**Background**
Small warehouses wrap mixed pallet loads in stretch film by hand, which is slow and hard on the back. They have no floor space for a fixed turntable. They need a self-propelled pallet wrapping robot: a battery machine that drives round a standing load and winds film on it.

**Goals**
- Find its own way round any load, including bulging and crooked ones, with nothing fixed to the floor.
- Wrap from the pallet itself (Euro pallet, 1,200 x 800 x 144 mm) up to 1.8 m.
- Lap a Euro pallet in 12 s or less.
- Wrap 50 pallets on a charge; recharge from 230 V within 10 hours.
- Let the operator set the film's pull by hand, up to 50 N at any state of the roll.
- Be driven by hand between pallets, and pushed away by one person when dead.

**Constraints**
- Film roll: 500 mm wide, 76 mm core 500 to 520 mm long, up to 240 mm across and 17 kg.
- At most 1,350 mm long, 900 mm wide and 2,200 mm high when parked; at most 200 kg without film.
- 24 V system, 400 W of motor power in all.
- Dry indoor use on level concrete, 5 to 40 °C, with dust and film scraps.
- It stops before it reaches a person standing ahead, and stops on touch. Nothing that moves down may crush a foot. An emergency stop lies at the operator's hand. Where the roll passes fixed structure beside the operator's hands, 25 mm stays free (ISO 13854).
- 200 a year. This is an entry-level product: purchase price matters more than saving film.
- The maker is a packaging machine builder with machining, sheet metal, welding and assembly, and the usual suppliers of castings, mouldings, extrusions, formed plastics, springs, coatings and electronics.

**Design reasoning**

Axes: x forward, y left toward the load, z up from the floor under the drive axle.

**What the load and the film ask**

1. **Load cases.** I allow 190 kg with a full roll. Rolling drag at 0.02 is 37 N, the film pulls up to 80 N, and a start at 0.6 m/s² takes 114 N: 231 N together. With the carriage up, the film's middle is at 1,755 mm, so 80 N tips the robot toward the load with 140 N m.

**Staying upright and going round**

2. **Two driven wheels and a castor.** One steered drive wheel would need 231 x 0.0625 = 14 N m and a steering motor. Two wheels share that, 7.2 N m each on average, and steer by their speed difference. The 125 mm wheels stand 508 mm apart.

3. **Weight away from the load.** A 14 kg steel ballast (255 x 120 x 60) lies on the deck's right side, and the batteries stand far forward. With the centre of mass estimated 204 mm ahead of the axle and 7 mm to the right, it lies 153 mm inside the line from left wheel to castor: 160 x 9.81 x 0.153 = 240 N m against 140. A stop with the carriage raised adds the brakes' 538 N at the height of the centre of mass, partly about the same line; that sum has to be worked out, and the ballast made heavier if it falls short.

4. **A feeler to follow the load.** Distance sensors have to cope with shiny film and ragged cartons. A sprung arm leans a belted wheel on the load and swings 20 degrees. A 216:18 tooth sector turns that into 240 degrees at a potentiometer. The spring, stretched 34 to 65 mm at 1.8 N/mm, gives 5 to 10 N m plus its initial tension. At corners, where the feeler loses the load, wheel encoders count the turn.

**Three drives from one set of parts**

5. **400 W, split 150 + 150 + 100.** Each gearmotor lies lengthwise under the deck and turns a cross shaft through a 2:1 bevel pair. All three use the same shaft, blocks, plate and gears, so 200 robots need 600 sets.
   - Wheels: 12:1 head, 125 rpm, 0.82 m/s; 9 N m rated, 20 peak. The film pulls on the left and adds 80 x 240 / 508 = 38 N there, so the left wheel needs (116 + 38) x 0.0625 = 9.6 N m for a moment at a start, and 6 running. With the carriage raised it is held to 9 N m, so at the tightest brake it then starts at about 0.5 m/s².
   - Shaft: up to about 850 N on the left wheel, 41 mm outside the bearing: 850 x 41 / 785 = 44 MPa in 20 mm C45, against about 280 in reversed bending, or half that under a pressed-on ring.
   - Lift: 75:1 head, about 60 mm/s, rated 600 N.

**Lifting the roll to 1.8 m**

6. **A fixed mast.** The height limit leaves room for 1,440 mm of travel without telescoping. The mast is a 125 x 130 mm section in 3 mm S235, open at the back. Its two inward lips are the rails; one strand of the chain runs inside, the other in the gap between the lips. A closed tube would twist less but needs separate rails outside.

7. **Chain, not screw or belt.** A screw is a long precision part standing among film scraps. A toothed belt can be cut or skip a tooth and drop the roll. An 08B chain on 15 teeth carries the carriage (about 20 kg) and a 17 kg roll: 363 N, and about 480 N with slider friction. The motor's brake holds 0.5 x 150 / 0.0305 = 2,460 N.

8. **Plastic sliders.** Four acetal blocks embrace the lips with 0.5 mm play on each face. Rollers would need eight or more bearings for 60 mm/s.

**Holding and braking the film**

9. **A hand-set friction brake.** Powered pre-stretch saves film, but needs a fourth motor, and the 400 W are spent. A star knob presses a soft spring (6 N/mm) on the upper cone. The core passes that force to a lower aluminium cone, whose lining rubs on a steel disc. Twelve flutes leave ribs that bite the core. Fourteen turns bring the spring to about 160 N on a 510 mm core.

10. **A lid for loading.** The upper cone hangs in a hinged lid, so a roll drops in from above. The film leaves over two rollers, the second at y 240, outside the left grip.

**People in the way**

11. **Look ahead, then touch.** At 0.82 m/s the robot runs 123 mm in the 0.15 s before the brakes bite. They give 538 N, or 2.8 m/s², so it needs 120 mm more. A bumper alone would have to give 243 mm; this one gives 189 mm at the nose, and only 180 before an upright leg meets the hood's rim. The controller therefore holds the robot to 0.6 m/s, where it stands after 154 mm, and a radar watches 350 mm ahead. The bumper is a contact edge of two steel bands held apart by foam, 60 mm high so that it passes under the feeler's nuts.

12. **A trip plate under the carriage.** It reaches out under a 240 mm roll and rises 8 mm, and its three switches open after 1.5 mm. The last 100 mm of descent run at 20 mm/s.

**Power and moving cables**

13. Two 12 V 45 Ah gel batteries give 1,080 Wh. Battery plus runs through a 40 A fuse and a contactor to the board. The carriage's cable hangs in a carrier beside the mast: 57 links of 16.7 mm, 952 mm. Half the travel, the ends' offset, the loop and two spare links need 950. Both runs hang, so it needs no trough. Other mast cables lie behind a cover, clear of the chain.

**Making 200 a year**
- Deck, skirt, mast, carriage, tray and back panels: laser-cut steel, bent or rolled where the shape asks for it, so no tooling to pay off. Wide radii and tapped plates suit it.
- Blocks, trolley and sliders: milled. Shafts, cones, axles and rollers: turned.
- Hood: vacuum-formed ABS on one tool; it needs draft and rounded edges.
- Tiller: one bent 25 mm tube, welded to its head.
- Bought: gearmotors, bevels, wheels, castor, chain, bearings, carrier, batteries, charger, relays, radar, controls.

**Assembly**
1. Weld and coat chassis, mast, carriage and tiller.
2. Build the drive units on the bench; screw them under the deck, then fit wheels and castor.
3. Fit feeler, spring, potentiometer and bumper.
4. Bolt on the mast, slide the trolley in from the top, fit cap and idler, close the chain and push in the comb that ties it to the trolley.
5. Shut and grease the gear cases; fit ballast, charger, radar, batteries and electrics.
6. Slide on the hood, then fit carriage, cable carrier and tiller.

**Service**
- Two screws in the mast cap, under the beacon, tension the chain.
- Four screws free the hood, which is lifted clear of the deck and slid 400 mm forward before its leads are unplugged.

**Check against the brief**

The changes named below are not in the model yet. All hold up its release.
- Finding its way round: to be tested on bulging loads.
- Wrap height: met; film reaches from 65 to 2,005 mm.
- Lap: missed. The right wheel rounds the load's corners at 0.644 m, so at its full 0.82 m/s a lap takes (4 + 6.28 x 0.644) / 0.82 = 9.8 s. But a stop on touch allows only 0.6 m/s, and the bumper's nose rounds them at 0.98 m: (4 + 6.28 x 0.98) / 0.6 = 17 s. A wider radar field must let the robot go faster only while nobody is near; it has to be worked out for the corners, where the load hides people.
- 50 pallets: 21.6 Wh each, or 3.2 minutes at 400 W, down to empty; 17 Wh, or 2.6 minutes, at the 80% discharge that spares gel batteries; to be tested.
- Recharge: 45 Ah / 6 A = 7.5 h plus topping up; to be tested.
- Film pull: with a 510 mm core about 57 N on a full 240 mm roll and 80 N on a bare core, at friction 0.4; to be tested. Missed with a 500 mm core: 10 mm of the knob's travel goes into reaching it, the spring gives only 99 N, and the pull falls to about 45 N on a half-used roll. With a 520 mm core the knob, right down, would reach about 108 N on a bare core, beyond the 80 N I allow for, so it must stay six turns short. The brake screw must get 10 mm more travel, for 99 + 10 x 6 = 159 N on the short core, and a stop set to the core's length that ends it near 160 N on any core; the stop has to be worked out.
- Driving by hand: met, with stick and paddles on the tiller. Pushing when dead: a knob releases both wheel brakes; drag is 37 N plus the gears', to be tested.
- Roll: met, but a 240 mm roll passes the right edge of the carriage's wall with under 2 mm, so one that is out of round may rub. That flange must be cut back. The wall itself, only 3 mm from such a roll, needs a second window there that runs past the film's edges, and the cable carrier's lug must move out of its way; all this has to be worked out with the wall's stiffness. The core's 20 mm range is taken up by the sliding cone and the knob's thread.
- Size: met; 1,309 x 780 x 1,950 mm parked. The knob rises to 2,160 on its longer screw, or 2,170 when backed off for a 520 mm core.
- Mass: met at the specified 160 kg. Adding up the pieces gives nearer 174, still under the 200 allowed; to be weighed.
- 24 V and 400 W: met.
- Person ahead: at 0.6 m/s 154 mm against 350, or about 176 if the tyres slide; to be tested. Someone stepping in from the side is touched before the robot stands. The radar's field is set from y -370, past the tiller's loop at -348, to 340. It is missed for someone who stands only in the way of the feeler, which reaches 432 when it is right out. A second field past the feeler must switch on while that is right out; it has to be worked out and tested at the load's corners.
- Stop on touch: the bumper opens the stop loop. At 0.6 m/s the robot stands after 90 + 64 = 154 mm, or about 176 if the tyres slide, against 180 mm of give; to be tested. That is at the nose: at y ±250 the give is only about 170, too little for a slide, so the limit of 0.6 m/s must come down to 0.58 throughout, which makes the lap 17.5 s. With its nose 115 mm further back the bumper would give only 65, and at full speed the robot would need 243. In the corners of a full-speed lap the nose would swing at about 1.2 m/s, too fast for that give, so it too keeps to 0.6 m/s unless the lap's wider radar field is clear. It is missed at the sides and back behind the bumper, and at the tiller's loop, which stands 83 mm outside the bumper on the right: none of these senses a touch. They need contact edges on the same relay, whose give has to be worked out within the 120 mm of width and 41 mm of length left. It is missed at the feeler too, whose wheel stands over the bumper's left side: it senses a blow from ahead, but gives only 4 degrees, or 194 x sin 4° = 14 mm, against at least 154. Its arm must fold back under such a blow; the joint has to be worked out.
- Foot: to be tested. A 240 mm roll overhangs the carriage's base by about 50 mm, where a plate of the base's size would leave only the lift's current limit and encoder to guard. The trip plate therefore reaches out under the whole roll, but no further, which keeps the finger gap; its switches have to be tested from that edge.
- Emergency stop: met, on the tiller's head.
- Finger gap: 27 mm as drawn between a 240 mm roll and the tiller's head, against 25. It isn't shown with the sliders' play and the tolerance of the bent, welded tiller; these have to be added up, and the head set back by what they take.
- Dust, film scraps and 5 to 40 °C: to be tested.
- Price: not costed; the parts list has to be priced first.

**Trade-offs I accept**
- The open mast twists under the film's pull; its stiffness is to be tested. This stays open: the angle has to be worked out with the restraint of foot and cap, and the mast's sheet must be thicker if the carriage sways or binds.
- The tightest brake takes about half the load off the right wheel, so with the carriage raised the wheels are held to rated current.
- The upper sliders pass the idler's guards with only 4 mm, or 1.5 once the side play of 1.5 and lips that stray by 1 are taken off.

design.py (build123d, millimetres) builds the pieces and their assembly, and ends with product, the parts list, where each made piece names the folder of its shop programs. Its other words: bodies: what moves as one, the first standing still; joins: how the copies of a body hold; joints: a tree, each at 0 in the pose drawn; stops: copies that meet at the end of a range; couples: gears, screws, belts and cables; followers: pushed along until they touch; rolls: how it runs on the floor; springs: their two ends; cables: drawn only; order: each copy with the way it comes from, and how far; show: about six seconds of the product at work; along: threaded on before the wire is fixed; slings: cloth or cord fast to two bodies; in_place: wound, tied or threaded where it sits; yearly: how many are made in a year; spec: the ratings, loads, sizes and flows of such a product; drives: what moves each axis; tools: tool points with their payload. Part 1 of 5:

FILE: design.py
"""Self-propelled pallet wrapping robot. x forward, y toward the pallet, z up; the origin is on the floor under the drive axle."""

import functools
import math

from build123d import *


UP, DOWN, FRONT, REAR, LEFT, RIGHT = (0, 0, 1), (0, 0, -1), (1, 0, 0), (-1, 0, 0), (0, 1, 0), (0, -1, 0)
SIDES = (-1, 1)
PITCH = {3: 0.5, 4: 0.7, 5: 0.8, 6: 1, 8: 1.25, 10: 1.5, 12: 1.75}  # ISO 261 coarse
CLEAR = {3: 3.4, 4: 4.5, 5: 5.5, 6: 6.6, 8: 9, 10: 11, 12: 13}  # ISO 273
CLINCH_HOLE = {5: 6.4}
SUNK = 2.24  # ISO 10642 head, in diameters
BREAK = 0.5  # lead-in on shafts and bores
B6001, B6003, B6204 = (12, 28, 8, 17.1), (17, 35, 10, 22.8), (20, 47, 14, 28.6)  # bore, outside, width, inner ring
METAL_SEAT, NYLON_SEAT, SHAFT_PRESS, AXLE_SLIDE = 0.02, 0.045, 0.01, 0.01  # bearing fits: N7, tighter in nylon, k6, g6
WASHER_T = 1.6  # ISO 7089 M6 and M8
DOWEL_D, DOWEL_L, DOWEL_PROUD = 4, 12, 5  # ISO 2338 m6, in reamed holes
DOWEL_SLOT = (6, DOWEL_D + 0.04)  # for the second of two dowels in the deck, whose distance strays by 0.1
BUSH_HOLE, TILLER_BORE = 9, 16  # holes for cable bushes

# Chassis
AXLE_Z = 62.5
DECK_Z, DECK_T = 125, 10
DECK_TOP = DECK_Z + DECK_T
DECK_REAR, DECK_HALF, NOSE_X = -55, 263, 449
WELL_X, WELL_Y = 72, 229
SKIRT_Z, SKIRT_HALF, SKIRT_T, SKIRT_RETURN = 16, 244, 3, 34
PAN_T, PAN_HALF, PAN_FRONT, PAN_DRAIN = 3, 226, 66, (50, 20)
PAN_GAP, PAN_FLOOR_SCREW_YS, PAN_FLOOR_TAP, NIPPLE_Y = 0.3, (-20, 34), 9, 20  # the gap under the deck is filled with sealant
DECK_CABLE, DECK_CABLE_D = (350, -70), 36
CASTOR_X, CASTOR_D, CASTOR_TRAIL, CASTOR_PLATE_T = 595, 100, 36, 4
CASTOR_HOLES = [(x, y) for x in (-40, 40) for y in (-30, 30)]  # castor plate, 80 x 60
BALLAST_AT, BALLAST_SIZE, BALLAST_T = (260, -178), (255, 120), 60  # on the side away from the load, against the film's pull
BALLAST_HOLES = [(s * 90, 0) for s in SIDES]

# Drive units. Each has its origin where the bevel axes cross: x along the motor, y along the shaft
TRACTION_Y, WHEEL_Y = 168, 234
CHAIN_PITCH, CHAIN_LINKS, CHAIN_HALF, CHAIN_INNER, CHAIN_H, CHAIN_ROLLER = 12.7, 300, 8.5, 3.9, 11.8, 8.5  # ISO 606 08B
WHEEL_SEAT = WHEEL_Y - TRACTION_Y
LIFT_Y = WHEEL_SEAT + CHAIN_HALF  # the sprocket is overhung like a wheel, outside the gear case
UNITS = [(-1, -TRACTION_Y), (1, TRACTION_Y), (-1, LIFT_Y)]  # right, left, lift: the way the gear lies, and the motor's y
BEVEL_M, PINION_Z, GEAR_Z, BEVEL_FACE = 2, 18, 36, 12
GEAR_SEAT, PINION_SEAT, PINION_SCREW_X = 16, 53, 44  # both wheels lie against shoulders of their shafts, which set the mesh
BLOCK_L, BLOCK_T, BLOCK_BELOW, BLOCK_HOLE, BLOCK_CHAMFER = 100, 20, 41, 41, 3
PAN_Z = AXLE_Z - BLOCK_BELOW
OUTER_BLOCK, INNER_BLOCK = 38, -24  # the bearings' faces
END_FLOAT = 0.3  # the outer block takes the gear's thrust; the inner one stands off its bearing
BLOCK_TOP_X, BLOCK_END_Z, BLOCK_TOP_TAP, BLOCK_END_TAP = 32, 20, 18, 12
BLOCK_MIDDLES = (INNER_BLOCK - END_FLOAT - BLOCK_T / 2, OUTER_BLOCK + BLOCK_T / 2)
BLOCK_YS = [y + s * middle for s, y in UNITS for middle in BLOCK_MIDDLES]
PLATE_T, PLATE_SPAN = 8, (-BLOCK_BELOW, DECK_Z - PAN_GAP - AXLE_Z)  # the gear case's front wall, from the pan to the deck
MOTOR_X = BLOCK_L / 2 + PLATE_T
MOTOR_D, MOTOR_PILOT, MOTOR_PCD, MOTOR_SHAFT, MOTOR_SHOULDER = 62, 40, 52, 12, 15  # 62 mm planetary head
MOTOR_L, MOTOR_TAIL_L, RELEASE_R = 262, 62, 46  # the tail holds brake and encoder
SHAFT_D, SHAFT_MIDDLE_D, SHAFT_START = B6204[0], 25, INNER_BLOCK - B6204[2] + 1
KEY_W, KEY_L, KEY_DEPTH = 6, 16, 3.5  # DIN 6885 A
GEAR_KEY_Y, WHEEL_KEY_Y = 27, 82
WHEEL_D, WHEEL_W, WHEEL_RIM_D = 125, 40, 106
HUB_CAP_D, HUB_CAP_T, HUB_CAP_H, HUB_CAP_DOME, SHAFT_TAP = 98, 6, 12, 150, 18
HUB_L = WHEEL_W - HUB_CAP_T  # of wheels and sprocket
WHEEL_SHAFT_END = WHEEL_SEAT + HUB_L - 0.5
WHEEL_SPACER_L = WHEEL_SEAT - OUTER_BLOCK - B6204[2]

# Mast
MAST_REAR, MAST_FRONT, MAST_HALF, MAST_T, MAST_R = -30, 95, 65, 3, 4
MAST_IN = MAST_HALF - MAST_T
MAST_SEAM_X = 55  # a welded seam on the left side, since the brake can't close so deep a section
FOOT_T, FOOT_FRONT, FOOT_HALF = 10, 135, 98
FOOT_HOLES = [(x, s * 84) for x in (-4, 116) for s in SIDES]
MAST_Z, MAST_TOP = DECK_TOP + FOOT_T, 1925
LIP_Y, LIP_TOP, EAR_X, EAR_Z = 36, 1846, -52, 1851
CAP_SCREWS = [(-30, 1907), (72, 1907), (-30, 1874)]
CAP_T, CAP_BOTTOM, CAP_ENDS, CAP_HALF, CAP_TAIL_HALF = 5, 1855, (-41, 87), MAST_IN - 0.4, 48
COVER_SCREWS = [270, 682, 1302, 1825]
COVER_T, COVER_X, COVER_HALF, COVER_WEB, COVER_MOUTH, COVER_SPAN = 1.5, 64, 46, 11, 21, (240, 1845)
CLIP_X, CLIP_ZS = 72, (687, 796, 940)
HARNESS_Y, HARNESS_Z, HARNESS_D = 32, 275, 24
BEACON_X, BEACON_D, BEACON_H, BEACON_SCREW_X, BEACON_CABLE = 30, 116, 25, 36, (64, -22)

# Lift
SPROCKET_Z = 15
SPROCKET_R = CHAIN_PITCH / 2 / math.sin(math.pi / SPROCKET_Z)
IDLER_Z = AXLE_Z + (CHAIN_LINKS - SPROCKET_Z) * CHAIN_PITCH / 2
IDLER_BORE, IDLER_HALF, IDLER_AXLE_HALF, TENSION_Y = 16, 9, 53.5, 38
GUARD_T, GUARD_SHIM, GUARD_HALF, GUARD_SPAN = 1.5, 1.5, 36.5, (-57, 36)
IDLER_STACK = IDLER_HALF + GUARD_SHIM + GUARD_T
LIFT = 1440
TROLLEY_X, TROLLEY_T, TROLLEY_HALF, TROLLEY_SPAN = -38, 25, 45, (145, 405)
TROLLEY_MIDDLE = sum(TROLLEY_SPAN) / 2
SLIDER_FRONT, SLIDER_Y, SLIDER_H, SLIDER_SCREW_Y, SLIDER_SCREW_Z, SLIDER_SINK = -14, (16, 50), 50, 24, 14, 8  # the upper pair passes the idler's guards, with all side play taken up
SLIDER_SINK_D, SLIDER_PLAY, SLIDER_SIDE_PLAY = 13, 0.5, 1.5  # on each face and at each edge of the lips, which stray by 1 in bending and welding
SLIDER_ZS = [TROLLEY_MIDDLE + s * 105 for s in SIDES]
ANCHOR_HALF, ANCHOR_H, ANCHOR_T, ANCHOR_SCREW_Y = 30, 45, 30, 20
COMB_Z, COMB_H, COMB_T, COMB_FLANGE = AXLE_Z + 16.5 * CHAIN_PITCH, 40, 4, 40  # its middle tooth stands between two rollers
COMB_TOOTH, COMB_TIP, COMB_PLAY, COMB_HOLES = 5, 2.4, 0.2, [(30, s * 11) for s in SIDES]  # the teeth's reach past the rollers' axes, and their width there
COMB_WINDOW, COMB_WINDOW_R, WALL_COMB_WINDOW = (24, COMB_H + 2 * COMB_PLAY), 6, (COMB_FLANGE + 14, COMB_H + 12)
CARRIAGE_SCREWS = [(s * 30, TROLLEY_MIDDLE + t * 53) for s in SIDES for t in SIDES]
BUFFER_X, BUFFER_Y, BUFFER_H = TROLLEY_X - 10, 36, 10
SENSOR_X, SENSOR_L, SENSOR_SCREW_X = 7, 50, 6
SENSOR_ZS = (TROLLEY_MIDDLE, TROLLEY_MIDDLE + LIFT)

# Cable carrier. It hangs from both ends, beside the mast
CARRIER_W, CARRIER_H, CARRIER_PITCH, CARRIER_FIXED_Z = 16, 12, 16.7, 1385
CARRIER_X = -34  # the runs hang plumb, far enough back for the loop to pass the hood's back panel
CARRIER_SCREW, CARRIER_CABLE = (10, 1373), (10, 1435)  # x, z in the mast's right side
CARRIER_R, CARRIER_LINKS, CARRIER_MOVING_Z = 18, 57, 525  # right down, loop and moving end lie between the carriage and the hood's back
CARRIER_END, CARRIER_SEAT, CARRIER_FLOOR, CARRIER_PIN = 35, 27, 2, 8
END_SCREW_Z, END_PEG_Z, END_PEG_D, END_PEG_L, END_PEG_HOLE = 20, 7, 3.9, 2.5, 4.2
CARRIER_PLATE_EDGE, CARRIER_PLATE_PLAY, LUG_TAB, LUG_PLAY = 10, 0.4, 15, 0.2

# Film carriage
WALL_X, WALL_T, WALL_Y, WALL_FLANGE_X = TROLLEY_X - TROLLEY_T, 4, (-192, 186), -87
BASE_Z, BASE_T, LID_Z, LID_T = 40, 6, 592, 6
BASE_TOP, LID_TOP = BASE_Z + BASE_T, LID_Z + LID_T
WALL_WINDOW, WALL_CABLE_Y, WALL_CABLE_Z = (115, 320, 100, 400), -77.5, 572  # y, z, wide, high
ROLL, ROLL_D, FILM_W, CORE_D, CORE_L, CORE_Z = (-190, -123), 165, 500, 76, 510, 60  # 76 mm film core, 500 to 520 long; there is room for a roll of 240
DISC_D, DISC_T, DISC_HOLE, DISC_PCD, LINING_D, LINING_T, LINING_HOLE = 124, 4, 34, 64, 120, 3, 90
CONE_Z, CONE_H, CONE_RIM, CONE_ANGLE, PILOT_D, CONE_RECESS_D = BASE_TOP + DISC_T + LINING_T, 62, 3, 30, CORE_D - 1, 52
FLUTES, FLUTE_D, FLUTE_PCD = 12, 20, 88
BEARING_SPACER_L, SPINDLE_L, SPINDLE_TAP = 11, 40, 14
CONE_FLOAT, LINING_WEAR = 1.5, 1.8  # the cone's room on its spindle, up and down; disc, lining and glue stray by 0.5 together
BEARING_PAIR = BEARING_SPACER_L + 2 * B6001[2]
UPPER_CONE_D, UPPER_CONE_Z, UPPER_CONE_H, UPPER_CONE_GUIDE, UPPER_CONE_BORE, UPPER_CONE_DROP = 82, 520, 61, 30, 12.3, 1.5
HOUSING_D, HOUSING_H, HOUSING_ROUND, HOUSING_BOSS_D, HOUSING_TOP, HOUSING_PCD = 90, 28, 16, 30, 636, 66
BRAKE_SPRING = dict(wire=2.5, outer=26, active_coils=5, free_length=54, fitted_length=52)  # 6 N/mm: with the knob right down, the film pulls 80 N on the bare core
SPRING_POCKET_D, HOUSING_CAVITY, BRAKE_TURNS = 28, 621, (-14, 6)
BRAKE_SPRING_Z = UPPER_CONE_Z + UPPER_CONE_GUIDE
THRUST_Z, THRUST_H = BRAKE_SPRING_Z + BRAKE_SPRING["fitted_length"], 4
KNOB_Z, KNOB_D, KNOB_H, KNOB_TAP, WING_SPAN = 676, 64, 34, 20, 78
HINGE_X, HINGE_Y, HINGE_Z, HINGE_L, HINGE_D, LEAF_W, LEAF_T, LID_OPEN = -160, 34, 612, 72, 26, 42, 4, 105
HINGE_HOLES = [(s * 22, 30) for s in SIDES]
LATCH_Y, LATCH_Z, LATCH_T, LATCH_W, LATCH_PLAY, LATCH_OPEN, TONGUE_W = -177, 566, 3, 10, 0.8, 40, 12
LATCH_RAMP, LATCH_LEVER, LATCH_STOP_R = (9, 1.5), 28, 19
LATCH_STOP = (LATCH_Y, LATCH_Z - LATCH_STOP_R)
ROLLERS, ROLLER_D, ROLLER_WALL, ROLLER_GAP, SLEEVE_D = [(-112, 85), (-122, 240)], 32, 3, 8, 50  # the film leaves the second outside the handlebar
OUTRIGGER_X, OUTRIGGER_Y, OUTRIGGER_R = (-150, -94), 264, 24  # the arms of base and shelf that carry that roller
ROLLER_AXLE_D, ROLLER_AXLE_L, ROLLER_SEAT = 15, LID_Z - BASE_TOP, ROLLER_GAP + B6001[2]
ROLLER_L, SLEEVE_L, SLEEVE_BORE = ROLLER_AXLE_L - 2 * ROLLER_GAP, FILM_W + 20, ROLLER_D - 0.8
PHOTOCELL, PHOTOCELL_SCREW_Y, SHELF_CABLE = (-80, 162), 9, (-85, 118)
TRIP_T, TRIP_TRAVEL, TRIP_MARGIN, TRIP_ROLL_D, TRIP_PIN_D, TRIP_PIN_HEAD, TRIP_PIN_TAP = 2, 8, 2, 240, 10, 3, 8
TRIP_PINS, TRIP_SWITCHES = [(-238, -66), (-112, -176), (-108, 200)], [(-90, 130), (-203, -42), (-90, -145)]
TRIP_Z, PLUNGER_SPARE, TRIP_SWITCH_PITCH = BASE_Z - TRIP_TRAVEL - TRIP_T, 0.5, 1

# Feeler
FEELER, FEELER_SWING = (455, 140), 20
ARM_Z, ARM_T, ARM_W, ARM_KNEE = 105, 8, 44, (60, 170)
FEELER_WHEEL, FEELER_PULLEY = (211, 194), (50, 212)  # from the hinge
FEELER_WHEEL_D, FEELER_PULLEY_D, FEELER_Z, FEELER_H, BELT_T, BELT_RIB = 190, 94, 142, 42, 3, (6, 3)
FEELER_RECESS_D, FEELER_RECESS, FEELER_LOW_RECESS, FEELER_HEX = 52, 8, 7, 22
HUB_D, HUB_H, HUB_FLANGE_D, HUB_FLANGE_T, HUB_PCD = 46, 40, 78, 8, 62
FLAT_D, FLAT_AF, FEELER_SPACER_L, HUB_SPACER_L, FEELER_TAP = 16, 12, 5, HUB_H - 2 * B6003[2], 14
SECTOR_Z, SECTOR_T = DECK_TOP + HUB_H + FEELER_SPACER_L, 6
SECTOR_TEETH, POT_TEETH, SECTOR_HEADING, SECTOR_HALF_ANGLE, LEVER_W, BACKLASH = 216, 18, 200, 20, 28, 0.1  # module 1
STOP_R, STOP_D, STOP_H, STOP_SLEEVE_D, STOP_SLEEVE_H = 65, 20, 25, 40, 23  # the outer stop's sleeve gives up to 4 degrees under a blow from ahead
POST_R, POST_D, POST_L, POST_GROOVE, SPRING_ANCHOR = 88, 14, 29, 22.5, (385, -70)
POT_SEAT, POT_BRACKET_T, POT_FOOT_HALF, POT_PINION_HUB, POT_BUSH_HOLE = 164, 2, 13, 7, 10.1
POT_HOLES, POT_DOWELS = [(-6, 41), (6, 56)], [(6, 41), (-6, 56)]

# Bumper
BUMPER_X, BUMPER_END, BUMPER_Z, BUMPER_H, BAND_T, FOAM_T, FOAM_H = 635, 322, 22, 60, 1.2, 15, 10  # its top passes under the feeler's nuts
BUMPER_PAD_L, BUMPER_PAD_T, CONTACT_GAP, CONTACT_H = 30, 3, 2, 20
INNER_BAND_R = SKIRT_HALF + BUMPER_PAD_T + BAND_T
BUMPER_R = INNER_BAND_R + FOAM_T + BAND_T
BUMPER_SCREW_X, BUMPER_SCREW_ZS = BUMPER_END + BUMPER_PAD_L / 2, (15, 45)
TAB_L, TAB_W, OUTER_TAB_Z, INNER_TAB_Z, BUMPER_CABLE = 12, 9.5, 34, 54, (268, 66)  # DIN 46244 tab, 9.5 x 1.2, with its detent hole
BUMPER_MIDDLE = BUMPER_Z + BUMPER_H / 2

# Tiller
TILLER_X, TILLER_Z, TUBE_D, TUBE_WALL = 52, 843, 25, 3
TILLER_PLATE, TILLER_PLATE_T, BACKING_T, TILLER_HOLES = 70, 6, 10, [(x, z) for x in (-22, 22) for z in (-22, 22)]
LOOP_Y, STEM_X, LOOP_RADII, HEAD_Z = -335, -355, (230, 110, 65), 950
HEAD_T, HEAD_X, HEAD_HALF, BAR_Z, BAR_SPAN = 4, (-392, -336), 92, 978, (20, 212)  # a roll of 240 passes the head with a finger's gap of 25, ISO 13854
BAR_X = HEAD_X[0] + HEAD_T + TUBE_D / 2
HEAD_FLANGE_HALF, HEAD_FLANGE_H, HEAD_SCREW_Y, HEAD_SCREW_Z = 55, 38, 40, 965
MUSHROOM_Z, MUSHROOM_D, MUSHROOM_DEPTH, MUSHROOM_NOTCH = 976, 36, 24, (34, 10)  # the emergency stop, on the head's rear face
HEAD_COVER_T, HEAD_TOP = 1.5, 998
GRIP_D, GRIP_L, STICK_X, PADDLE_X, PADDLE_Y = 31, 120, -353, -352, 34

# Hood
HOOD_WALL, HOOD_REAR, HOOD_LEAN, HOOD_CORNER = 3, -34, 2.6, 25
RIM_Z, RIM_HALF, RIM_STEP, ARCH_R, FLARE_R = 116, 270, 12, 78, 100
HOOD_LEVELS = [  # height, half width, nose, length of the nose's curve, tuck of the tail
    (125, 258, 707, 258, 0), (190, 255, 704, 258, 0), (255, 252, 701, 259, 0), (320, 249, 697, 260, 0), (378, 246, 686, 262, 0),
    (430, 242, 660, 262, 0), (474, 238, 610, 255, 0), (512, 232, 543, 235, 0), (546, 223, 474, 210, 0), (574, 205, 402, 185, 2),
    (594, 174, 328, 160, 7), (605, 128, 252, 125, 18), (609, 75, 172, 80, 38)]
CONSOLE_SLOPE = 8.5
CONSOLE = Location((375, -118, 549), (0, CONSOLE_SLOPE, 0))
TRAY, COLLAR = Location((415, 72, 541), (0, 19, 0)), Location((103, 0, 648))
MAST_GAP, TAIL_CORNER = 4, 8
TAIL_OPENING = [(232, 100), (232, 165), (184, 205), (178, 450), (158, 520), (120, 552), (0, 552)]  # y, z
HOOD_SCREWS = [(s * y, z) for s in SIDES for y, z in ((212, 260), (206, 440))]  # beside the carriage, at any height of it
SIDE_FITTINGS, SIDE_FITTING_Z, PANEL_HOLE = (152, 202), 492, 22.5  # 22 mm controls, IEC 60947-5-1
CURVED_SEAT = HOOD_WALL + 0.15  # a flat ring lies off the hood's hollow side
KEYPAD, DISPLAY, DISPLAY_SIZE = (246, 172), (-55, 56), (64, 38)
KEYS = [(-56, -49), (-56, -21), *[(x, y) for x in (16, 44) for y in (38, 66)], *[(x, y) for x in (10, 38, 66) for y in (-36, -8)]]

# Electrics
BACK_T, BACK_FLANGE, BACK_SCREWS = 2, 44, [(-1, 130), (-1, 185)]
BACK_OUTLINE = [(102, DECK_TOP), (226, DECK_TOP), (226, 200), (214, 450), (194, 530), (140, 570), (67, 570), (67, 150), (102, 150)]
INLET, INLET_CUT, INLET_SCREW_X = (170, 95), (27.5, 20), 20  # IEC 60320 C14, in the skirt's left side
FREEWHEEL, FREEWHEEL_DEPTH = (235, 50), 30  # the knob that lifts both wheel brakes by hand, in the skirt's left side
RADAR_X, RADAR_SIZE, RADAR_HOLES = 665, (36, 76, 70), [(0, s * 46) for s in SIDES]  # it looks ahead through the hood's nose
EARTH, GLAND, GLAND_PITCH = (105, 218), (176, 202), 1.5
BATTERY, BATTERY_X, BATTERY_GAP, TAPE_T = (197, 165, 170), 505, 4, 6  # 12 V 45 Ah block
TRAY_T, TRAY_HALF, TRAY_LIP, STRAP_X, STRAP_Y, STRAP_T, STRAP_W = 3, 200, 26, 470, 188, 2, 30
TRAY_SCREWS, PILLAR_D, PILLAR_WALL, PILLAR_H = [(590, s * 177) for s in SIDES], 16, 4, 60
TRAY_Z = DECK_TOP + PILLAR_H
PANEL_T, PANEL_HALF, PANEL_SPAN = 4, 165, (300, 550)
PANEL_X = MAST_FRONT + PANEL_T
PANEL_SCREWS = [(s * 35, z) for s in SIDES for z in (315, 535)]
BOARD_AT, BOARD_SIZE, BOARD_T, STANDOFF_L = (-60, 430), (180, 130), 1.6, 10
BOARD_HOLES = [(x, y) for x in (-84, 0, 84) for y in (-59, 59)]
SOCKETS = {  # on the board
    **{name: (x, 52) for name, x in (("key", -74), ("reset", -59), ("safety", -37), ("photocell", -13), ("beacon", 7), ("charger", 17), ("low limit", 30), ("high limit", 45), ("coil", 59), ("feed", 70))},
    **{name: (x, 40) for name, x in (("tiller", -68), ("bumper", -42), ("radar", -22), ("keypad", -5), ("feeler", 9), ("freewheel", 21))},
    **{f"{name} brake": (-77, y) for name, y in (("right", 12), ("lift", 21), ("left", 30))},
    "right motor": (-50, -44), "lift motor": (0, -44), "left motor": (50, -44), "supply": (80, 5)}
HEAT_BAR, HEAT_BAR_Y, HEAT_BAR_SCREW_X = (150, 20, 9), -18, 65
CONTACTOR, CONTACTOR_SCREW_Y, FUSE, FUSE_SCREW_Y = (105, 460), 32, (115, 365), 42
FUSE_BLOCK, FUSE_BLOCK_SCREW_Y = (115, 322), 35
EDGE_RELAY, SAFETY_RELAY, RELAY_SIZE, RELAY_SCREW_Y = (-114, 325), (-105, 525), (70, 30, 24), 43
CHARGER_X, CHARGER_SIZE, CHARGER_HOLES = 215, (100, 180, 55), [(x, y) for x in (-35, 35) for y in (-98, 98)]


def at(point, way=UP, across=None):
    """The place at point whose z axis looks along way, and its x axis along across."""
    return Location(Plane(origin=point, x_dir=across, z_dir=way))


def polar(radius, angle, centre=(0, 0)):
    return centre[0] + radius * math.cos(math.radians(angle)), centre[1] + radius * math.sin(math.radians(angle))


def circle_of(diameter, count, first=0, centre=(0, 0)):
    return [polar(diameter / 2, first + k * 360 / count, centre) for k in range(count)]


def shifted(points, by):
    return [(x + by[0], y + by[1]) for x, y in points]


def block(xs, ys, zs, mode=Mode.ADD):
    with Locations((min(xs), min(ys), min(zs))):
        Box(abs(xs[1] - xs[0]), abs(ys[1] - ys[0]), abs(zs[1] - zs[0]), align=Align.MIN, mode=mode)


def boss(d, length, points=((0, 0, 0),), way=UP):
    with Locations(*[at(p, way) for p in points]):
        Cylinder(d / 2, length, align=(Align.CENTER, Align.CENTER, Align.MIN))


def holes(d, depth, points, way=UP, sink=0):
    """Holes that go in at points on a face that looks along way, countersunk to the diameter sink."""
    with Locations(*[at(p, way) for p in points]):
        Cylinder(d / 2, depth, align=(Align.CENTER, Align.CENTER, Align.MAX), mode=Mode.SUBTRACT)
        if sink:
            Cone(0, sink / 2, sink / 2, align=(Align.CENTER, Align.CENTER, Align.MAX), mode=Mode.SUBTRACT)


def tap_drill_depth(d, depth):
    return depth + 3 * PITCH[d]


def blind_threads(d, depth, points, way=UP):
    """Threads of that depth, with the rest of the tap drill's hole and its point under them."""
    core, deep = (d - PITCH[d]) / 2, tap_drill_depth(d, depth)
    tool = revolved([(0, 0), (d / 2, 0), (d / 2, -depth), (core, -depth), (core, -deep), (0, -deep - 0.6 * core)])
    with Locations(*[at(p, way) for p in points]):
        add(tool, mode=Mode.SUBTRACT)


def on(z, points):
    return [(x, y, z) for x, y in points]


def revolved(points):
    """A round body about z from its half section (radius, z)."""
    with BuildPart() as body:
        with BuildSketch(Plane.XZ):
            Polygon(*points, align=None)
        revolve(axis=Axis.Z)
    return body.part


def steps(start, *lengths, lead=BREAK):
    """Half section of a shaft from z = start through (diameter, to z) steps, with a lead-in at both ends."""
    points, z = [], start
    for d, to in lengths:
        points, z = points + [(d / 2, z), (d / 2, to)], to
    first, last = points[0][0], points[-1][0]
    return [(0, start), (first - lead, start), (first, start + lead), *points[1:-1], (last, z - lead), (last - lead, z), (0, z)]


def seat(d, depth, z, way):
    """A seat with its lead-in, going in at height z on the face that looks along way."""
    tool = revolved([(0, 0), (d / 2 + BREAK, 0), (d / 2, -BREAK), (d / 2, -depth), (0, -depth)])
    with Locations(at((0, 0, z), way)):
        add(tool, mode=Mode.SUBTRACT)


def bearing_seat(size, z, way, press=METAL_SEAT):
    seat(size[1] - press, size[2], z, way)


def strip(points, t, r, plane=Plane.XY):
    """Section of a sheet t thick, bent with inner radius r, whose middle runs through points."""
    line = [Vector(*p) for p in points]
    ways = [(b - a).normalized() for a, b in zip(line, line[1:])]
    normals = [Vector(-w.Y, w.X) for w in ways]
    mitres = [normals[0], *((a + b) / (1 + a.dot(b)) for a, b in zip(normals, normals[1:])), normals[-1]]
    left, right = ([p + m * s * t / 2 for p, m in zip(line, mitres)] for s in (1, -1))
    with BuildSketch() as section:
        Polygon(*right, *left[::-1], align=None)
        for k in range(1, len(line) - 1):
            inner, outer = (left[k], right[k]) if ways[k - 1].cross(ways[k]).Z > 0 else (right[k], left[k])
            fillet(section.vertices().sort_by_distance(inner)[0], r)
            fillet(section.vertices().sort_by_distance(outer)[0], r + t)
    return plane * section.sketch


def nose(rear, centre, half):
    """A plan with straight sides and a round nose."""
    with BuildSketch() as outline:
        with BuildLine():
            Polyline((centre, half), (rear, half), (rear, -half), (centre, -half))
            CenterArc((centre, 0), half, -90, 180)
        make_face()
    return outline.sketch


def hoop(end, centre, outer, thick):
    return nose(end, centre, outer) - nose(end - 1, centre, outer - thick)


def link(a, b, width):
    with BuildSketch() as bar:
        SlotCenterPoint((Vector(*a) + Vector(*b)) / 2, b, width)
    return bar.sketch


def dowel_seats(depth, first, second):
    """Up from z = 0: a reamed hole that locates the piece, and a slot in line with it that clocks it."""
    holes(DOWEL_D, depth, on(depth, [first]))
    with BuildSketch() as slot:
        with Locations(second):
            SlotOverall(*DOWEL_SLOT, rotation=math.degrees(math.atan2(second[1] - first[1], second[0] - first[0])))
    extrude(slot.sketch, amount=depth, dir=UP, mode=Mode.SUBTRACT)


def double_flat(play=0.0):
    with BuildSketch() as section:
        Circle((FLAT_D + play) / 2)
        Rectangle(2 * FLAT_D, FLAT_AF + play, mode=Mode.INTERSECT)
    return section.sketch


def flank(module, teeth, backlash):
    """Root to tip of one side of an involute tooth, as (radius, half angle in degrees); pressure angle 20."""
    pitch, involute = module * teeth / 2, lambda a: math.tan(a) - a
    base, root, tip = pitch * math.cos(math.radians(20)), pitch - 1.25 * module, pitch + module
    half = (math.pi * module / 2 - backlash) / (2 * pitch) + involute(math.radians(20))
    radii = [root, (root + pitch) / 2, pitch, (pitch + tip) / 2, tip]
    return [(r, math.degrees(half - involute(math.acos(min(base / r, 1))))) for r in radii]


def tooth_gaps(teeth, which):
    """Module 1 gaps after the teeth numbered which; tooth 0 stands on +x."""
    side, step = flank(1, teeth, BACKLASH), 360 / teeth
    with BuildSketch() as gaps:
        with BuildLine():
            a, b = [polar(r, h) for r, h in side], [polar(r, step - h) for r, h in side]
            Spline(*a)
            Spline(*b)
            Line(a[0], b[0])
            Polyline(a[-1], polar(side[-1][0] + 1, side[-1][1]), polar(side[-1][0] + 1, step - side[-1][1]), b[-1])
        make_face()
    return [Rot(0, 0, k * step) * gaps.face() for k in which]


# ---------------------------------------------------------------- standard parts

def socket(size, z, depth):
    with BuildSketch(Plane.XY.offset(z)) as key:
        RegularPolygon(size / 2, 6, major_radius=False)
    extrude(key.sketch, amount=-depth, mode=Mode.SUBTRACT)


def shank(d, length):
    return [(0, -length), (d / 2 - 0.1 * d, -length), (d / 2, 0.1 * d - length)]


@functools.cache
def make_cap_screw(d, length):
    head, key = {3: (5.5, 2.5), 4: (7, 3), 5: (8.5, 4), 6: (10, 5), 8: (13, 6), 10: (16, 8)}[d]
    with BuildPart() as screw:
        add(revolved([*shank(d, length), (d / 2, 0), (head / 2, 0), (head / 2, 0.9 * d), (head / 2 - 0.1 * d, d), (0, d)]))
        socket(key, d, 0.55 * d)
    return screw.part


@functools.cache
def make_button_screw(d, length):
    head, key = {3: (5.7, 2), 4: (7.6, 2.5), 5: (9.5, 3), 6: (10.5, 4), 8: (14, 5)}[d]
    with BuildPart() as screw:
        with BuildSketch(Plane.XZ):
            with BuildLine():
                Polyline((0.62 * key, 0.55 * d), (0, 0.55 * d), *shank(d, length), (d / 2, 0), (head / 2, 0), (head / 2, 0.08 * d))
                RadiusArc((head / 2, 0.08 * d), (0.62 * key, 0.55 * d), -0.6 * head)
            make_face()
        revolve(axis=Axis.Z)
        socket(key, 0.55 * d, 0.35 * d)
    return screw.part


@functools.cache
def make_sunk_screw(d, length):
    with BuildPart() as screw:
        add(revolved([*shank(d, length), (d / 2, (1 - SUNK) * d / 2), (SUNK * d / 2, 0), (0, 0)]))
        socket({4: 2.5, 5: 3, 6: 4, 8: 5}[d], 0, 0.4 * d)
    return screw.part


@functools.cache
def make_hex_screw(d, length, across, height):
    with BuildPart() as screw:
        with BuildSketch():
            RegularPolygon(across / 2, 6, major_radius=False)
        extrude(amount=height)
        add(revolved([*shank(d, length), (d / 2, 0), (0, 0)]))
    return screw.part


@functools.cache
def make_set_screw(d, length):
    with BuildPart() as screw:
        add(revolved([*shank(d, length), (d / 2, 0), (0, 0)]))
        socket(d / 2, 0, 0.45 * d)
    return screw.part


@functools.cache
def make_nut(d, across, height, collar=0.0):
    with BuildPart() as nut:
        with BuildSketch():
            RegularPolygon(across / 2, 6, major_radius=False)
        extrude(amount=height)
        if collar:
            boss(0.94 * across, height + collar)
        holes(d, height + collar, [(0, 0, height + collar)])
    return nut.part


@functools.cache
def make_ring(bore, outside, height):
    with BuildPart() as ring:
        boss(outside, height)
        holes(bore, height, [(0, 0, height)])
    return ring.part


def make_bearing(size):
    bore, outside, width, inner = size
    return make_ring(bore, inner, width), make_ring(inner + 0.6, outside, width)


@functools.cache
def make_e_clip(groove, outside, t):
    with BuildPart() as clip:
        with BuildSketch():
            Circle(outside / 2)
            Circle(groove / 2, mode=Mode.SUBTRACT)
            Polygon((0, 0.42 * groove), (0, -0.42 * groove), (outside, -0.5 * groove), (outside, 0.5 * groove), align=None, mode=Mode.SUBTRACT)
        extrude(amount=t)
    return clip.part


@functools.cache
def make_dowel(length):
    return revolved(steps(0, (DOWEL_D, length), lead=0.4))


def make_gland():
    """M12 x 1.5; its cap nut grips the cable."""
    with BuildPart() as gland:
        add(revolved([(0, -8), (6, -8), (6, 5.5), (8.4, 5.5), (8.4, 16), (6, 22), (0, 22)]))
        add(make_nut(12, 15, 3.5))
        holes(6.6, 30, [(0, 0, 22)])
    return gland.part


@functools.cache
def make_key(width, length):
    """DIN 6885 A, lying along y on z = 0."""
    with BuildPart() as key:
        with BuildSketch():
            SlotOverall(length, width, rotation=90)
        extrude(amount=width)
    return key.part


@functools.cache
def make_clinch_nut(d):
    neck, body = CLINCH_HOLE[d] / 2, 8.7 / 2
    return revolved([(d / 2, -0.9), (neck, -0.9), (neck, 0), (body, 0), (body, 2), (d / 2, 2)])


def make_rivet_nut():
    """M5, as set in the hood's wall."""
    return revolved([(2.5, 1), (5, 1), (5, 0), (3.5, 0), (3.5, -3.4), (4.5, -3.4), (4.5, -4.6), (3.5, -5), (3.5, -11), (2.5, -11)])


def make_bush(hole, length):
    """Its flange lies on z = 0."""
    r = hole / 2
    return revolved([(r - 1.5, 1.5), (r + 1.5, 1.5), (r + 1.5, 0), (r + 0.02, 0), (r + 0.02, -length), (r - 1.5, -length)])


def make_grommet(hole, wall):
    r = hole / 2
    return revolved([(r - 3, -2), (r, -2), (r + 1.2, 0), (r, 0), (r, wall), (r + 3, wall), (r + 3, wall + 2), (r - 3, wall + 2)])


# ---------------------------------------------------------------- chassis

POT = polar((SECTOR_TEETH + POT_TEETH) / 2, SECTOR_HEADING - FEELER_SWING / 2, FEELER)
ARM_HEADING = math.degrees(math.atan2(ARM_KNEE[1], ARM_KNEE[0]))
STOPS = [polar((ARM_W + d) / 2, heading + side, polar(STOP_R, heading, FEELER)) for d, heading, side in ((STOP_SLEEVE_D, ARM_HEADING, 90), (STOP_D, ARM_HEADING - FEELER_SWING, -90))]
SPRING_POST = polar(POST_R, SECTOR_HEADING, FEELER)
HUB_SCREWS, HUB_DOWELS = circle_of(HUB_PCD, 3, 30), circle_of(HUB_PCD, 2)
DECK_DOWELS = shifted(HUB_DOWELS, FEELER) + shifted(POT_DOWELS, POT)
BLOCK_SCREWS = [(s * BLOCK_TOP_X, y) for y in BLOCK_YS for s in SIDES]
PAN_SCREWS = [(y, AXLE_Z + s * BLOCK_END_Z) for y in BLOCK_YS for s in SIDES]
PAN_FLOOR_SCREWS = [(MOTOR_X - PLATE_T / 2, y + s * aside) for s, y in UNITS for aside in PAN_FLOOR_SCREW_YS]
NIPPLES = [(y + s * NIPPLE_Y, AXLE_Z) for s, y in UNITS]
BALLAST_SCREWS, RADAR_SCREWS = shifted(BALLAST_HOLES, BALLAST_AT), shifted(RADAR_HOLES, (RADAR_X, 0))
BACK_FEET = [(x, s * y) for s in SIDES for x, y in BACK_SCREWS]
STRAP_FEET = [(STRAP_X, s * STRAP_Y) for s in SIDES]
INLET_SCREWS = [(s * INLET_SCREW_X, 0) for s in SIDES]


def chain_ways():
    with BuildSketch() as ways:
        with Locations((SPROCKET_R, 0), (-SPROCKET_R, 0)):
            RectangleRounded(22, 24, 4)
    return ways.sketch


def make_deck():
    with BuildPart() as deck:
        with BuildSketch():
            add(nose(DECK_REAR, NOSE_X, DECK_HALF))
            with Locations(*[(WELL_X - 100, s * (WELL_Y + 50)) for s in SIDES]):
                RectangleRounded(200, 100, 5, mode=Mode.SUBTRACT)
            add(chain_ways(), mode=Mode.SUBTRACT)
        extrude(amount=DECK_T)
        holes(DECK_CABLE_D, DECK_T, on(DECK_T, [DECK_CABLE]))
        holes(28, DECK_T, on(DECK_T, [FEELER]))
        holes(CLEAR[8], DECK_T, on(DECK_T, BLOCK_SCREWS), sink=8 * SUNK)
        holes(10, DECK_T, on(DECK_T, BALLAST_SCREWS))
        holes(8, DECK_T, on(DECK_T, shifted(CASTOR_HOLES, (CASTOR_X, 0)) + STOPS + FOOT_HOLES))
        holes(6, DECK_T, on(DECK_T, shifted(HUB_SCREWS, FEELER) + [SPRING_ANCHOR] + STRAP_FEET + TRAY_SCREWS + BACK_FEET))
        holes(5, DECK_T, on(DECK_T, [EARTH]))
        holes(4, DECK_T, on(DECK_T, shifted(POT_HOLES, POT) + shifted(CHARGER_HOLES, (CHARGER_X, 0)) + RADAR_SCREWS))
        holes(12, DECK_T, on(DECK_T, [GLAND]))
        holes(DOWEL_D, DECK_T, on(DECK_T, DECK_DOWELS))
    return deck.part


def make_skirt():
    height = DECK_Z - SKIRT_Z
    with BuildPart() as skirt:
        with BuildSketch() as plan:
            for half, rear, radius, mode in ((SKIRT_HALF, WELL_X, 4 + SKIRT_T, Mode.ADD), (SKIRT_HALF - SKIRT_T, WELL_X + SKIRT_T, 4, Mode.SUBTRACT)):
                outline = nose(rear, NOSE_X, half)
                add(outline.face().fillet_2d(radius, outline.vertices().group_by(Axis.X)[0]), mode=mode)
            with Locations((WELL_X, 0)):
                Rectangle(4 * SKIRT_T, 2 * (SKIRT_HALF - SKIRT_RETURN), mode=Mode.SUBTRACT)
        extrude(amount=height)
        with BuildSketch(Plane.XY.offset(height)):  # way for the feeler arm
            Polygon((NOSE_X - 14, 0), (NOSE_X, 0), polar(300, 62, (NOSE_X, 0)), (NOSE_X - 14, 300), align=None)
        extrude(amount=ARM_Z - 11 - DECK_Z, mode=Mode.SUBTRACT)
        for s in SIDES:
            holes(CLEAR[6], SKIRT_T, [(BUMPER_SCREW_X, s * SKIRT_HALF, BUMPER_Z + z - SKIRT_Z) for z in BUMPER_SCREW_ZS], (0, s, 0))
        holes(14, SKIRT_T, [(BUMPER_CABLE[0], -SKIRT_HALF, BUMPER_CABLE[1] - SKIRT_Z)], RIGHT)
        holes(PANEL_HOLE, SKIRT_T, [(FREEWHEEL[0], SKIRT_HALF, FREEWHEEL[1] - SKIRT_Z)], LEFT)
        with BuildSketch(Plane((INLET[0], SKIRT_HALF, INLET[1] - SKIRT_Z), FRONT, LEFT)):
            RectangleRounded(*INLET_CUT, 2)
            with Locations(*INLET_SCREWS):
                Circle(CLEAR[3] / 2)
        extrude(amount=-SKIRT_T, mode=Mode.SUBTRACT)
    return skirt.part


def make_gear_pan():
    """Back and floor of the three gear cases, whose other walls are the blocks, the motor plates and the deck. All are bedded in sealant, and each case
    is packed with 100 g of grease. Dirt from the chain drops through the drain. Its origin is the corner of the two inner faces."""
    half, axle = PAN_T / 2, BLOCK_L / 2
    with BuildPart() as pan:
        extrude(strip([(-half, DECK_Z - PAN_GAP - PAN_Z), (-half, -half), (axle + PAN_FRONT, -half)], PAN_T, PAN_T, Plane.XZ), amount=PAN_HALF, both=True)
        holes(CLEAR[6], PAN_T, [(0, y, z - PAN_Z) for y, z in PAN_SCREWS], FRONT)
        holes(6, PAN_T, [(0, y, z - PAN_Z) for y, z in NIPPLES], FRONT)
        holes(CLEAR[4], PAN_T, on(0, shifted(PAN_FLOOR_SCREWS, (axle, 0))))
        with BuildSketch():
            with Locations((axle, 0)):
                RectangleRounded(*PAN_DRAIN, 4)
        extrude(amount=-PAN_T, mode=Mode.SUBTRACT)
    return pan.part


def make_grease_nipple():
    """Its hexagon stands on z = 0."""
    with BuildPart() as nipple:
        with BuildSketch():
            RegularPolygon(7 / 2, 6, major_radius=False)
        extrude(amount=3)
        boss(6, 6, way=DOWN)
        holes(1.5, 9, [(0, 0, 3)], sink=5)
    return nipple.part


def make_ballast():
    with BuildPart() as ballast:
        with BuildSketch():
            RectangleRounded(*BALLAST_SIZE, 12)
        extrude(amount=BALLAST_T)
        holes(CLEAR[10], BALLAST_T, on(BALLAST_T, BALLAST_HOLES))
    return ballast.part


def make_castor_plate():
    with BuildPart() as plate:
        with BuildSketch():
            RectangleRounded(100, 82, 8)
        extrude(amount=-CASTOR_PLATE_T)
        boss(64, 12, way=DOWN)
        boss(16, 18, way=DOWN)
        boss(24, 3, [(0, 0, -18)], DOWN)
        holes(CLEAR[8], CASTOR_PLATE_T, on(0, CASTOR_HOLES))
    return plate.part


def make_castor_fork():
    drop = CASTOR_D / 2 - DECK_Z
    with BuildPart() as fork:
        boss(68, 5.8, [(0, 0, -12.1)], DOWN)
        with BuildSketch(Plane.XZ.offset(19), Plane.XZ.offset(-22)):
            Polygon((-24, -17), (-CASTOR_TRAIL - 11, drop + 4), (-CASTOR_TRAIL + 8, drop - 8), (24, -30), (24, -17), align=None)
            with Locations((-CASTOR_TRAIL, drop)):
                Circle(13)
        extrude(amount=3)
        boss(12, 46, [(-CASTOR_TRAIL, -23, drop)], LEFT)
        holes(16.2, 6, [(0, 0, -12)])
    return fork.part


def make_castor_wheel():
    r = CASTOR_D / 2
    return revolved([(6.05, -18.8), (12, -18.8), (12, -8), (r - 12, -8), (r - 12, -16), (r - 3, -16), (r, -12), (r, 12), (r - 3, 16), (r - 12, 16), (r - 12, 8), (12, 8), (12, 18.8), (6.05, 18.8)])


# ---------------------------------------------------------------- drive units

def make_bearing_block():
    """The bore lies on z; the bearing goes in from z = 0 and the deck lies toward +y. Either end takes the motor plate and its dowel."""
    top = DECK_Z - AXLE_Z
    with BuildPart() as body:
        block((-BLOCK_L / 2, BLOCK_L / 2), (-BLOCK_BELOW, top), (-BLOCK_T, 0))
        chamfer(body.edges().filter_by(Axis.Z).group_by(Axis.Y)[0], BLOCK_CHAMFER)  # for the pan's bend
        holes(BLOCK_HOLE, BLOCK_T, [(0, 0, 0)])
        bearing_seat(B6204, 0, UP, press=0)  # J7 push fit, since the inner ring is pressed
        blind_threads(8, BLOCK_TOP_TAP, [(s * BLOCK_TOP_X, top, -BLOCK_T / 2) for s in SIDES], LEFT)
        for s in SIDES:
            blind_threads(6, BLOCK_END_TAP, [(s * BLOCK_L / 2, t * BLOCK_END_Z, -BLOCK_T / 2) for t in SIDES], (s, 0, 0))
            holes(DOWEL_D, DOWEL_L, [(s * BLOCK_L / 2, 0, -BLOCK_T / 2)], (s, 0, 0))
    return body.part


MOTOR_SCREWS = circle_of(MOTOR_PCD, 4, 45)
PLATE_SCREWS = [(y, s * BLOCK_END_Z) for y in BLOCK_MIDDLES for s in SIDES]
PLATE_DOWELS = [(y, 0) for y in BLOCK_MIDDLES]


def motor_plate_blank(pilot):
    with BuildPart() as plate:
        with BuildSketch():
            with Locations((sum(BLOCK_MIDDLES) / 2, sum(PLATE_SPAN) / 2)):
                RectangleRounded(BLOCK_MIDDLES[1] - BLOCK_MIDDLES[0] + BLOCK_T, PLATE_SPAN[1] - PLATE_SPAN[0], 4)
        extrude(amount=PLATE_T)
        holes(pilot, PLATE_T, [(0, 0, PLATE_T)])
        holes(CLEAR[5], PLATE_T, on(PLATE_T, MOTOR_SCREWS))
        holes(CLEAR[6], PLATE_T, on(PLATE_T, PLATE_SCREWS))
    return plate.part


def make_motor_plate():
    """Its dowels hold the motor's axis on the shaft's."""
    with BuildPart() as plate:
        add(motor_plate_blank(MOTOR_PILOT + 0.05))
        holes(DOWEL_D, PLATE_T, on(PLATE_T, PLATE_DOWELS))
        blind_threads(4, PAN_FLOOR_TAP, [(x, PLATE_SPAN[0], PLATE_T / 2) for x in PAN_FLOOR_SCREW_YS], RIGHT)
    return plate.part


def keyways(*places):
    with BuildSketch(Plane.XZ.offset(KEY_DEPTH - SHAFT_D / 2)) as slots:
        with Locations(*[(0, z) for z in places]):
            SlotOverall(KEY_L, KEY_W, rotation=90)
    extrude(slots.sketch, amount=KEY_W, dir=LEFT, mode=Mode.SUBTRACT)


def make_wheel_shaft():
    """The same for both road wheels and the lift's chain wheel."""
    with BuildPart() as shaft:
        add(revolved(steps(SHAFT_START, (SHAFT_D + SHAFT_PRESS, INNER_BLOCK), (SHAFT_MIDDLE_D, GEAR_SEAT), (SHAFT_D + SHAFT_PRESS, WHEEL_SHAFT_END))))
        keyways(GEAR_KEY_Y, WHEEL_KEY_Y)
        blind_threads(8, SHAFT_TAP, [(0, 0, WHEEL_SHAFT_END)])
    return shaft.part

def make_spacer(bore, outside, length):
    with BuildPart() as spacer:
        boss(outside, length)
        holes(bore, length, [(0, 0, length)])
        chamfer(spacer.edges().filter_by(GeomType.CIRCLE), 0.3)
    return spacer.part


def make_wheel_spacer():
    return make_spacer(SHAFT_D + 0.1, 27, WHEEL_SPACER_L)


def keyed_bore(d, key, span):
    """H7 bore with a DIN 6885 keyway toward +y."""
    holes(d + 0.02, span[1] - span[0], [(0, 0, span[1])])
    block((-key / 2 - 0.01, key / 2 + 0.01), (0, d / 2 + 0.47 * key), span, Mode.SUBTRACT)


def bevel_teeth(teeth, mate, first):
    """Straight bevel teeth about z with the apex at the origin, and the root cone's line from toe to heel."""
    cone, radius, back = math.atan2(teeth, mate), BEVEL_M * teeth / 2, BEVEL_M * mate / 2
    virtual, toe = teeth / math.cos(cone), 1 - BEVEL_FACE / math.hypot(radius, back)

    def heel(r, half):
        out, across = polar(r, half)
        rise = out - BEVEL_M * virtual / 2
        return Vector(radius + rise * math.cos(cone), across, back - rise * math.sin(cone))

    side = flank(BEVEL_M, virtual, 0.15)
    sunk = (side[0][0] - 0.5, side[0][1])
    a, b = ([heel(r, s * h) for r, h in (sunk, *side[1:])] for s in SIDES)
    outline = Wire([Edge.make_spline(a), Edge.make_line(a[-1], b[-1]), Edge.make_spline(b[::-1]), Edge.make_line(b[0], a[0])])
    tooth = Solid.make_loft([outline, outline.scale(toe, about=(0, 0, 0))], ruled=True)
    root = heel(side[0][0], 0)
    return [Rot(0, 0, first + k * 360 / teeth) * tooth for k in range(teeth)], (root.X * toe, root.Z * toe), (root.X, root.Z)


@functools.cache
def make_bevel_gear():
    teeth, toe, heel = bevel_teeth(GEAR_Z, PINION_Z, 180 / GEAR_Z)
    with BuildPart() as gear:
        add(revolved([(0, GEAR_SEAT), (toe[0] - 2, GEAR_SEAT), toe, heel, (heel[0] - 1, 24), (20, 24), (20, OUTER_BLOCK - 2), (13.5, OUTER_BLOCK - 2), (13.5, OUTER_BLOCK), (0, OUTER_BLOCK)]))
        add(teeth)
        keyed_bore(SHAFT_D, KEY_W, (0, OUTER_BLOCK))
    return gear.part


@functools.cache
def make_bevel_pinion():
    teeth, toe, heel = bevel_teeth(PINION_Z, GEAR_Z, 0)
    with BuildPart() as pinion:
        add(revolved([(0, toe[1]), toe, heel, (14, heel[1] + 1), (14, PINION_SEAT), (0, PINION_SEAT)]))
        add(teeth)
        keyed_bore(MOTOR_SHAFT, 4, (0, PINION_SEAT))
        holes(5, 10, [(0, -14, PINION_SCREW_X)], RIGHT)
    return pinion.part


@functools.cache
def make_gearmotor():
    """The flange stands on z = 0, and gear head, motor and tail rise from it."""
    r, bore, tail = MOTOR_D / 2, MOTOR_SHOULDER / 2 + 0.05, MOTOR_L - MOTOR_TAIL_L
    with BuildPart() as motor:
        add(revolved([(bore, -4), (MOTOR_PILOT / 2, -4), (MOTOR_PILOT / 2, 0), (r, 0), (r, tail - 125), (r - 2, tail - 125), (r - 2, tail - 120), (r + 0.5, tail - 120),
                      (r + 0.5, tail), (r - 1, tail), (r - 1, MOTOR_L - 3), (r - 4, MOTOR_L), (0, MOTOR_L), (0, 20), (9, 20), (9, 10), (bore, 10)]))
        holes(5, 10, on(0, MOTOR_SCREWS), DOWN)
    return motor.part


def make_traction_motor():
    """Toward +y its tail has the brake's release lever, and behind it the seat for the Bowden cable that pulls it."""
    lever = MOTOR_L - MOTOR_TAIL_L / 2
    with BuildPart() as motor:
        add(make_gearmotor())
        for z in (lever, MOTOR_L - 7):
            block((-5, 5), (MOTOR_D / 2 - 3, RELEASE_R + 5), (z, z + 3))
        boss(1.6, MOTOR_L - lever, [(0, RELEASE_R, lever)])
        boss(8, 4, [(0, RELEASE_R, MOTOR_L - 4)])
    return motor.part


@functools.cache
def make_gearmotor_shaft():
    tip = 28 - MOTOR_X
    with BuildPart() as shaft:
        add(revolved(steps(tip, (MOTOR_SHAFT, PINION_SEAT - MOTOR_X), (MOTOR_SHOULDER, 10.1), (17.8, 19.9))))
        with Locations(Location((0, MOTOR_SHAFT / 2 - 2.5, tip + 10), (-90, 0, 0))):
            add(make_key(4, 16))
    return shaft.part


def make_wheel_centre():
    with BuildPart() as wheel:
        add(revolved([(0, 0), (20, 0), (22, 18), (44, 18), (46, 0), (WHEEL_RIM_D / 2, 0), (WHEEL_RIM_D / 2, WHEEL_W), (HUB_CAP_D / 2 + 0.3, WHEEL_W),
                      (HUB_CAP_D / 2 + 0.3, WHEEL_W - HUB_CAP_T), (0, WHEEL_W - HUB_CAP_T)]))
        keyed_bore(SHAFT_D, KEY_W, (0, WHEEL_W))
    return wheel.part


def make_wheel_tread():
    with BuildPart() as tread:
        add(make_ring(WHEEL_RIM_D, WHEEL_D, WHEEL_W))
        fillet(tread.edges().filter_by(GeomType.CIRCLE).group_by(SortBy.RADIUS)[-1], 4)
    return tread.part


def make_hub_cap():
    r = HUB_CAP_D / 2
    with BuildPart() as cap:
        with BuildSketch(Plane.XZ):
            with BuildLine():
                Polyline((10, HUB_CAP_H), (0, HUB_CAP_H), (0, 0), (r - BREAK, 0), (r, BREAK), (r, HUB_CAP_T - 2))
                RadiusArc((r, HUB_CAP_T - 2), (10, HUB_CAP_H), -HUB_CAP_DOME)
            make_face()
        revolve(axis=Axis.Z)
        holes(CLEAR[8], HUB_CAP_H, [(0, 0, HUB_CAP_H)], sink=8 * SUNK)
    return cap.part


# ---------------------------------------------------------------- mast and lift

CARRIER_FIXED_Y = -MAST_HALF - MAST_T - CARRIER_H / 2
CARRIER_MOVING_Y = CARRIER_FIXED_Y - 2 * CARRIER_R
CARRIER_LOOP_Z = (CARRIER_FIXED_Z + CARRIER_MOVING_Z + math.pi * CARRIER_R - CARRIER_LINKS * CARRIER_PITCH) / 2 - CARRIER_PIN
LUG_Y = CARRIER_MOVING_Y - CARRIER_H / 2


def welded_mast():
    """It stands on z = 0, and is welded on a mandrel that sets the lips. At the top they stay unbent, as ears, so that the trolley slides in."""
    half, rear, front = MAST_HALF - MAST_T / 2, MAST_REAR + MAST_T / 2, MAST_FRONT - MAST_T / 2
    side = lambda s, places: [(x, s * MAST_HALF, z - MAST_Z) for x, z in places]
    face = lambda places: [(MAST_FRONT, y, z - MAST_Z) for y, z in places]
    with BuildPart() as mast:
        extrude(strip([(rear, -LIP_Y), (rear, -half), (front, -half), (front, half), (rear, half), (rear, LIP_Y)], MAST_T, MAST_R), amount=MAST_TOP - MAST_Z, dir=UP)
        block((EAR_X, MAST_REAR + MAST_T + MAST_R), (-MAST_HALF, MAST_HALF), (LIP_TOP - MAST_Z, MAST_TOP), Mode.SUBTRACT)
        for s in SIDES:
            block((EAR_X, 0), (s * MAST_IN, s * MAST_HALF), (EAR_Z - MAST_Z, MAST_TOP - MAST_Z))
            block((EAR_X, MAST_REAR + 10), (s * LIP_Y, s * MAST_HALF), (LIP_TOP - MAST_Z, EAR_Z - MAST_Z), Mode.SUBTRACT)
            holes(CLEAR[5], MAST_T, side(s, CAP_SCREWS), (0, s, 0))
        holes(CLEAR[8], MAST_T, side(-1, shifted(TILLER_HOLES, (TILLER_X, TILLER_Z))), RIGHT)
        holes(TILLER_BORE, MAST_T, side(-1, [(TILLER_X, TILLER_Z)]), RIGHT)
        holes(CLEAR[4], MAST_T, side(-1, [(CLIP_X, z) for z in CLIP_ZS]), RIGHT)
        holes(CLINCH_HOLE[5], MAST_T, side(-1, [CARRIER_SCREW]), RIGHT)
        holes(BUSH_HOLE, MAST_T, side(-1, [CARRIER_CABLE]), RIGHT)
        holes(CLEAR[4], MAST_T, side(1, [(SENSOR_X + s * SENSOR_SCREW_X, z) for z in SENSOR_ZS for s in SIDES]), LEFT)
        holes(CLEAR[5], MAST_T, face([(0, z) for z in COVER_SCREWS]), FRONT)
        holes(CLINCH_HOLE[5], MAST_T, face(PANEL_SCREWS), FRONT)
        holes(HARNESS_D, MAST_T, face([(s * HARNESS_Y, HARNESS_Z) for s in SIDES]), FRONT)
    return mast.part


def mast_half(mode):
    with BuildPart() as half:
        add(welded_mast())
        block((EAR_X, MAST_SEAM_X), (0, MAST_HALF), (0, MAST_TOP), mode)
    return half.part


def make_mast():
    return mast_half(Mode.SUBTRACT)


def make_mast_side():
    return mast_half(Mode.INTERSECT)


def make_mast_foot():
    with BuildPart() as foot:
        with BuildSketch() as plan:
            with Locations((MAST_REAR + MAST_T, 0)):
                Rectangle(FOOT_FRONT - MAST_REAR - MAST_T, 2 * FOOT_HALF, align=(Align.MIN, Align.CENTER))
                Rectangle(75, 2 * MAST_IN - 14, align=(Align.MIN, Align.CENTER), mode=Mode.SUBTRACT)
            fillet(plan.vertices(), 4)
        extrude(amount=FOOT_T)
        holes(CLEAR[8], FOOT_T, on(FOOT_T, FOOT_HOLES))
    return foot.part


def make_mast_cover():
    """Two cable ways inside the mast's front."""
    back = MAST_FRONT - MAST_T - COVER_T / 2
    with BuildPart() as cover:
        extrude(strip([(COVER_X, -COVER_HALF), (COVER_X, -COVER_MOUTH), (back, -COVER_WEB), (back, COVER_WEB), (COVER_X, COVER_MOUTH), (COVER_X, COVER_HALF)], COVER_T, COVER_T), amount=COVER_SPAN[1] - COVER_SPAN[0], dir=UP)
        holes(CLINCH_HOLE[5], COVER_T, [(MAST_FRONT - MAST_T, 0, z - COVER_SPAN[0]) for z in COVER_SCREWS], FRONT)
    return cover.part


BEACON_SCREWS = [(BEACON_X, s * BEACON_SCREW_X) for s in SIDES]
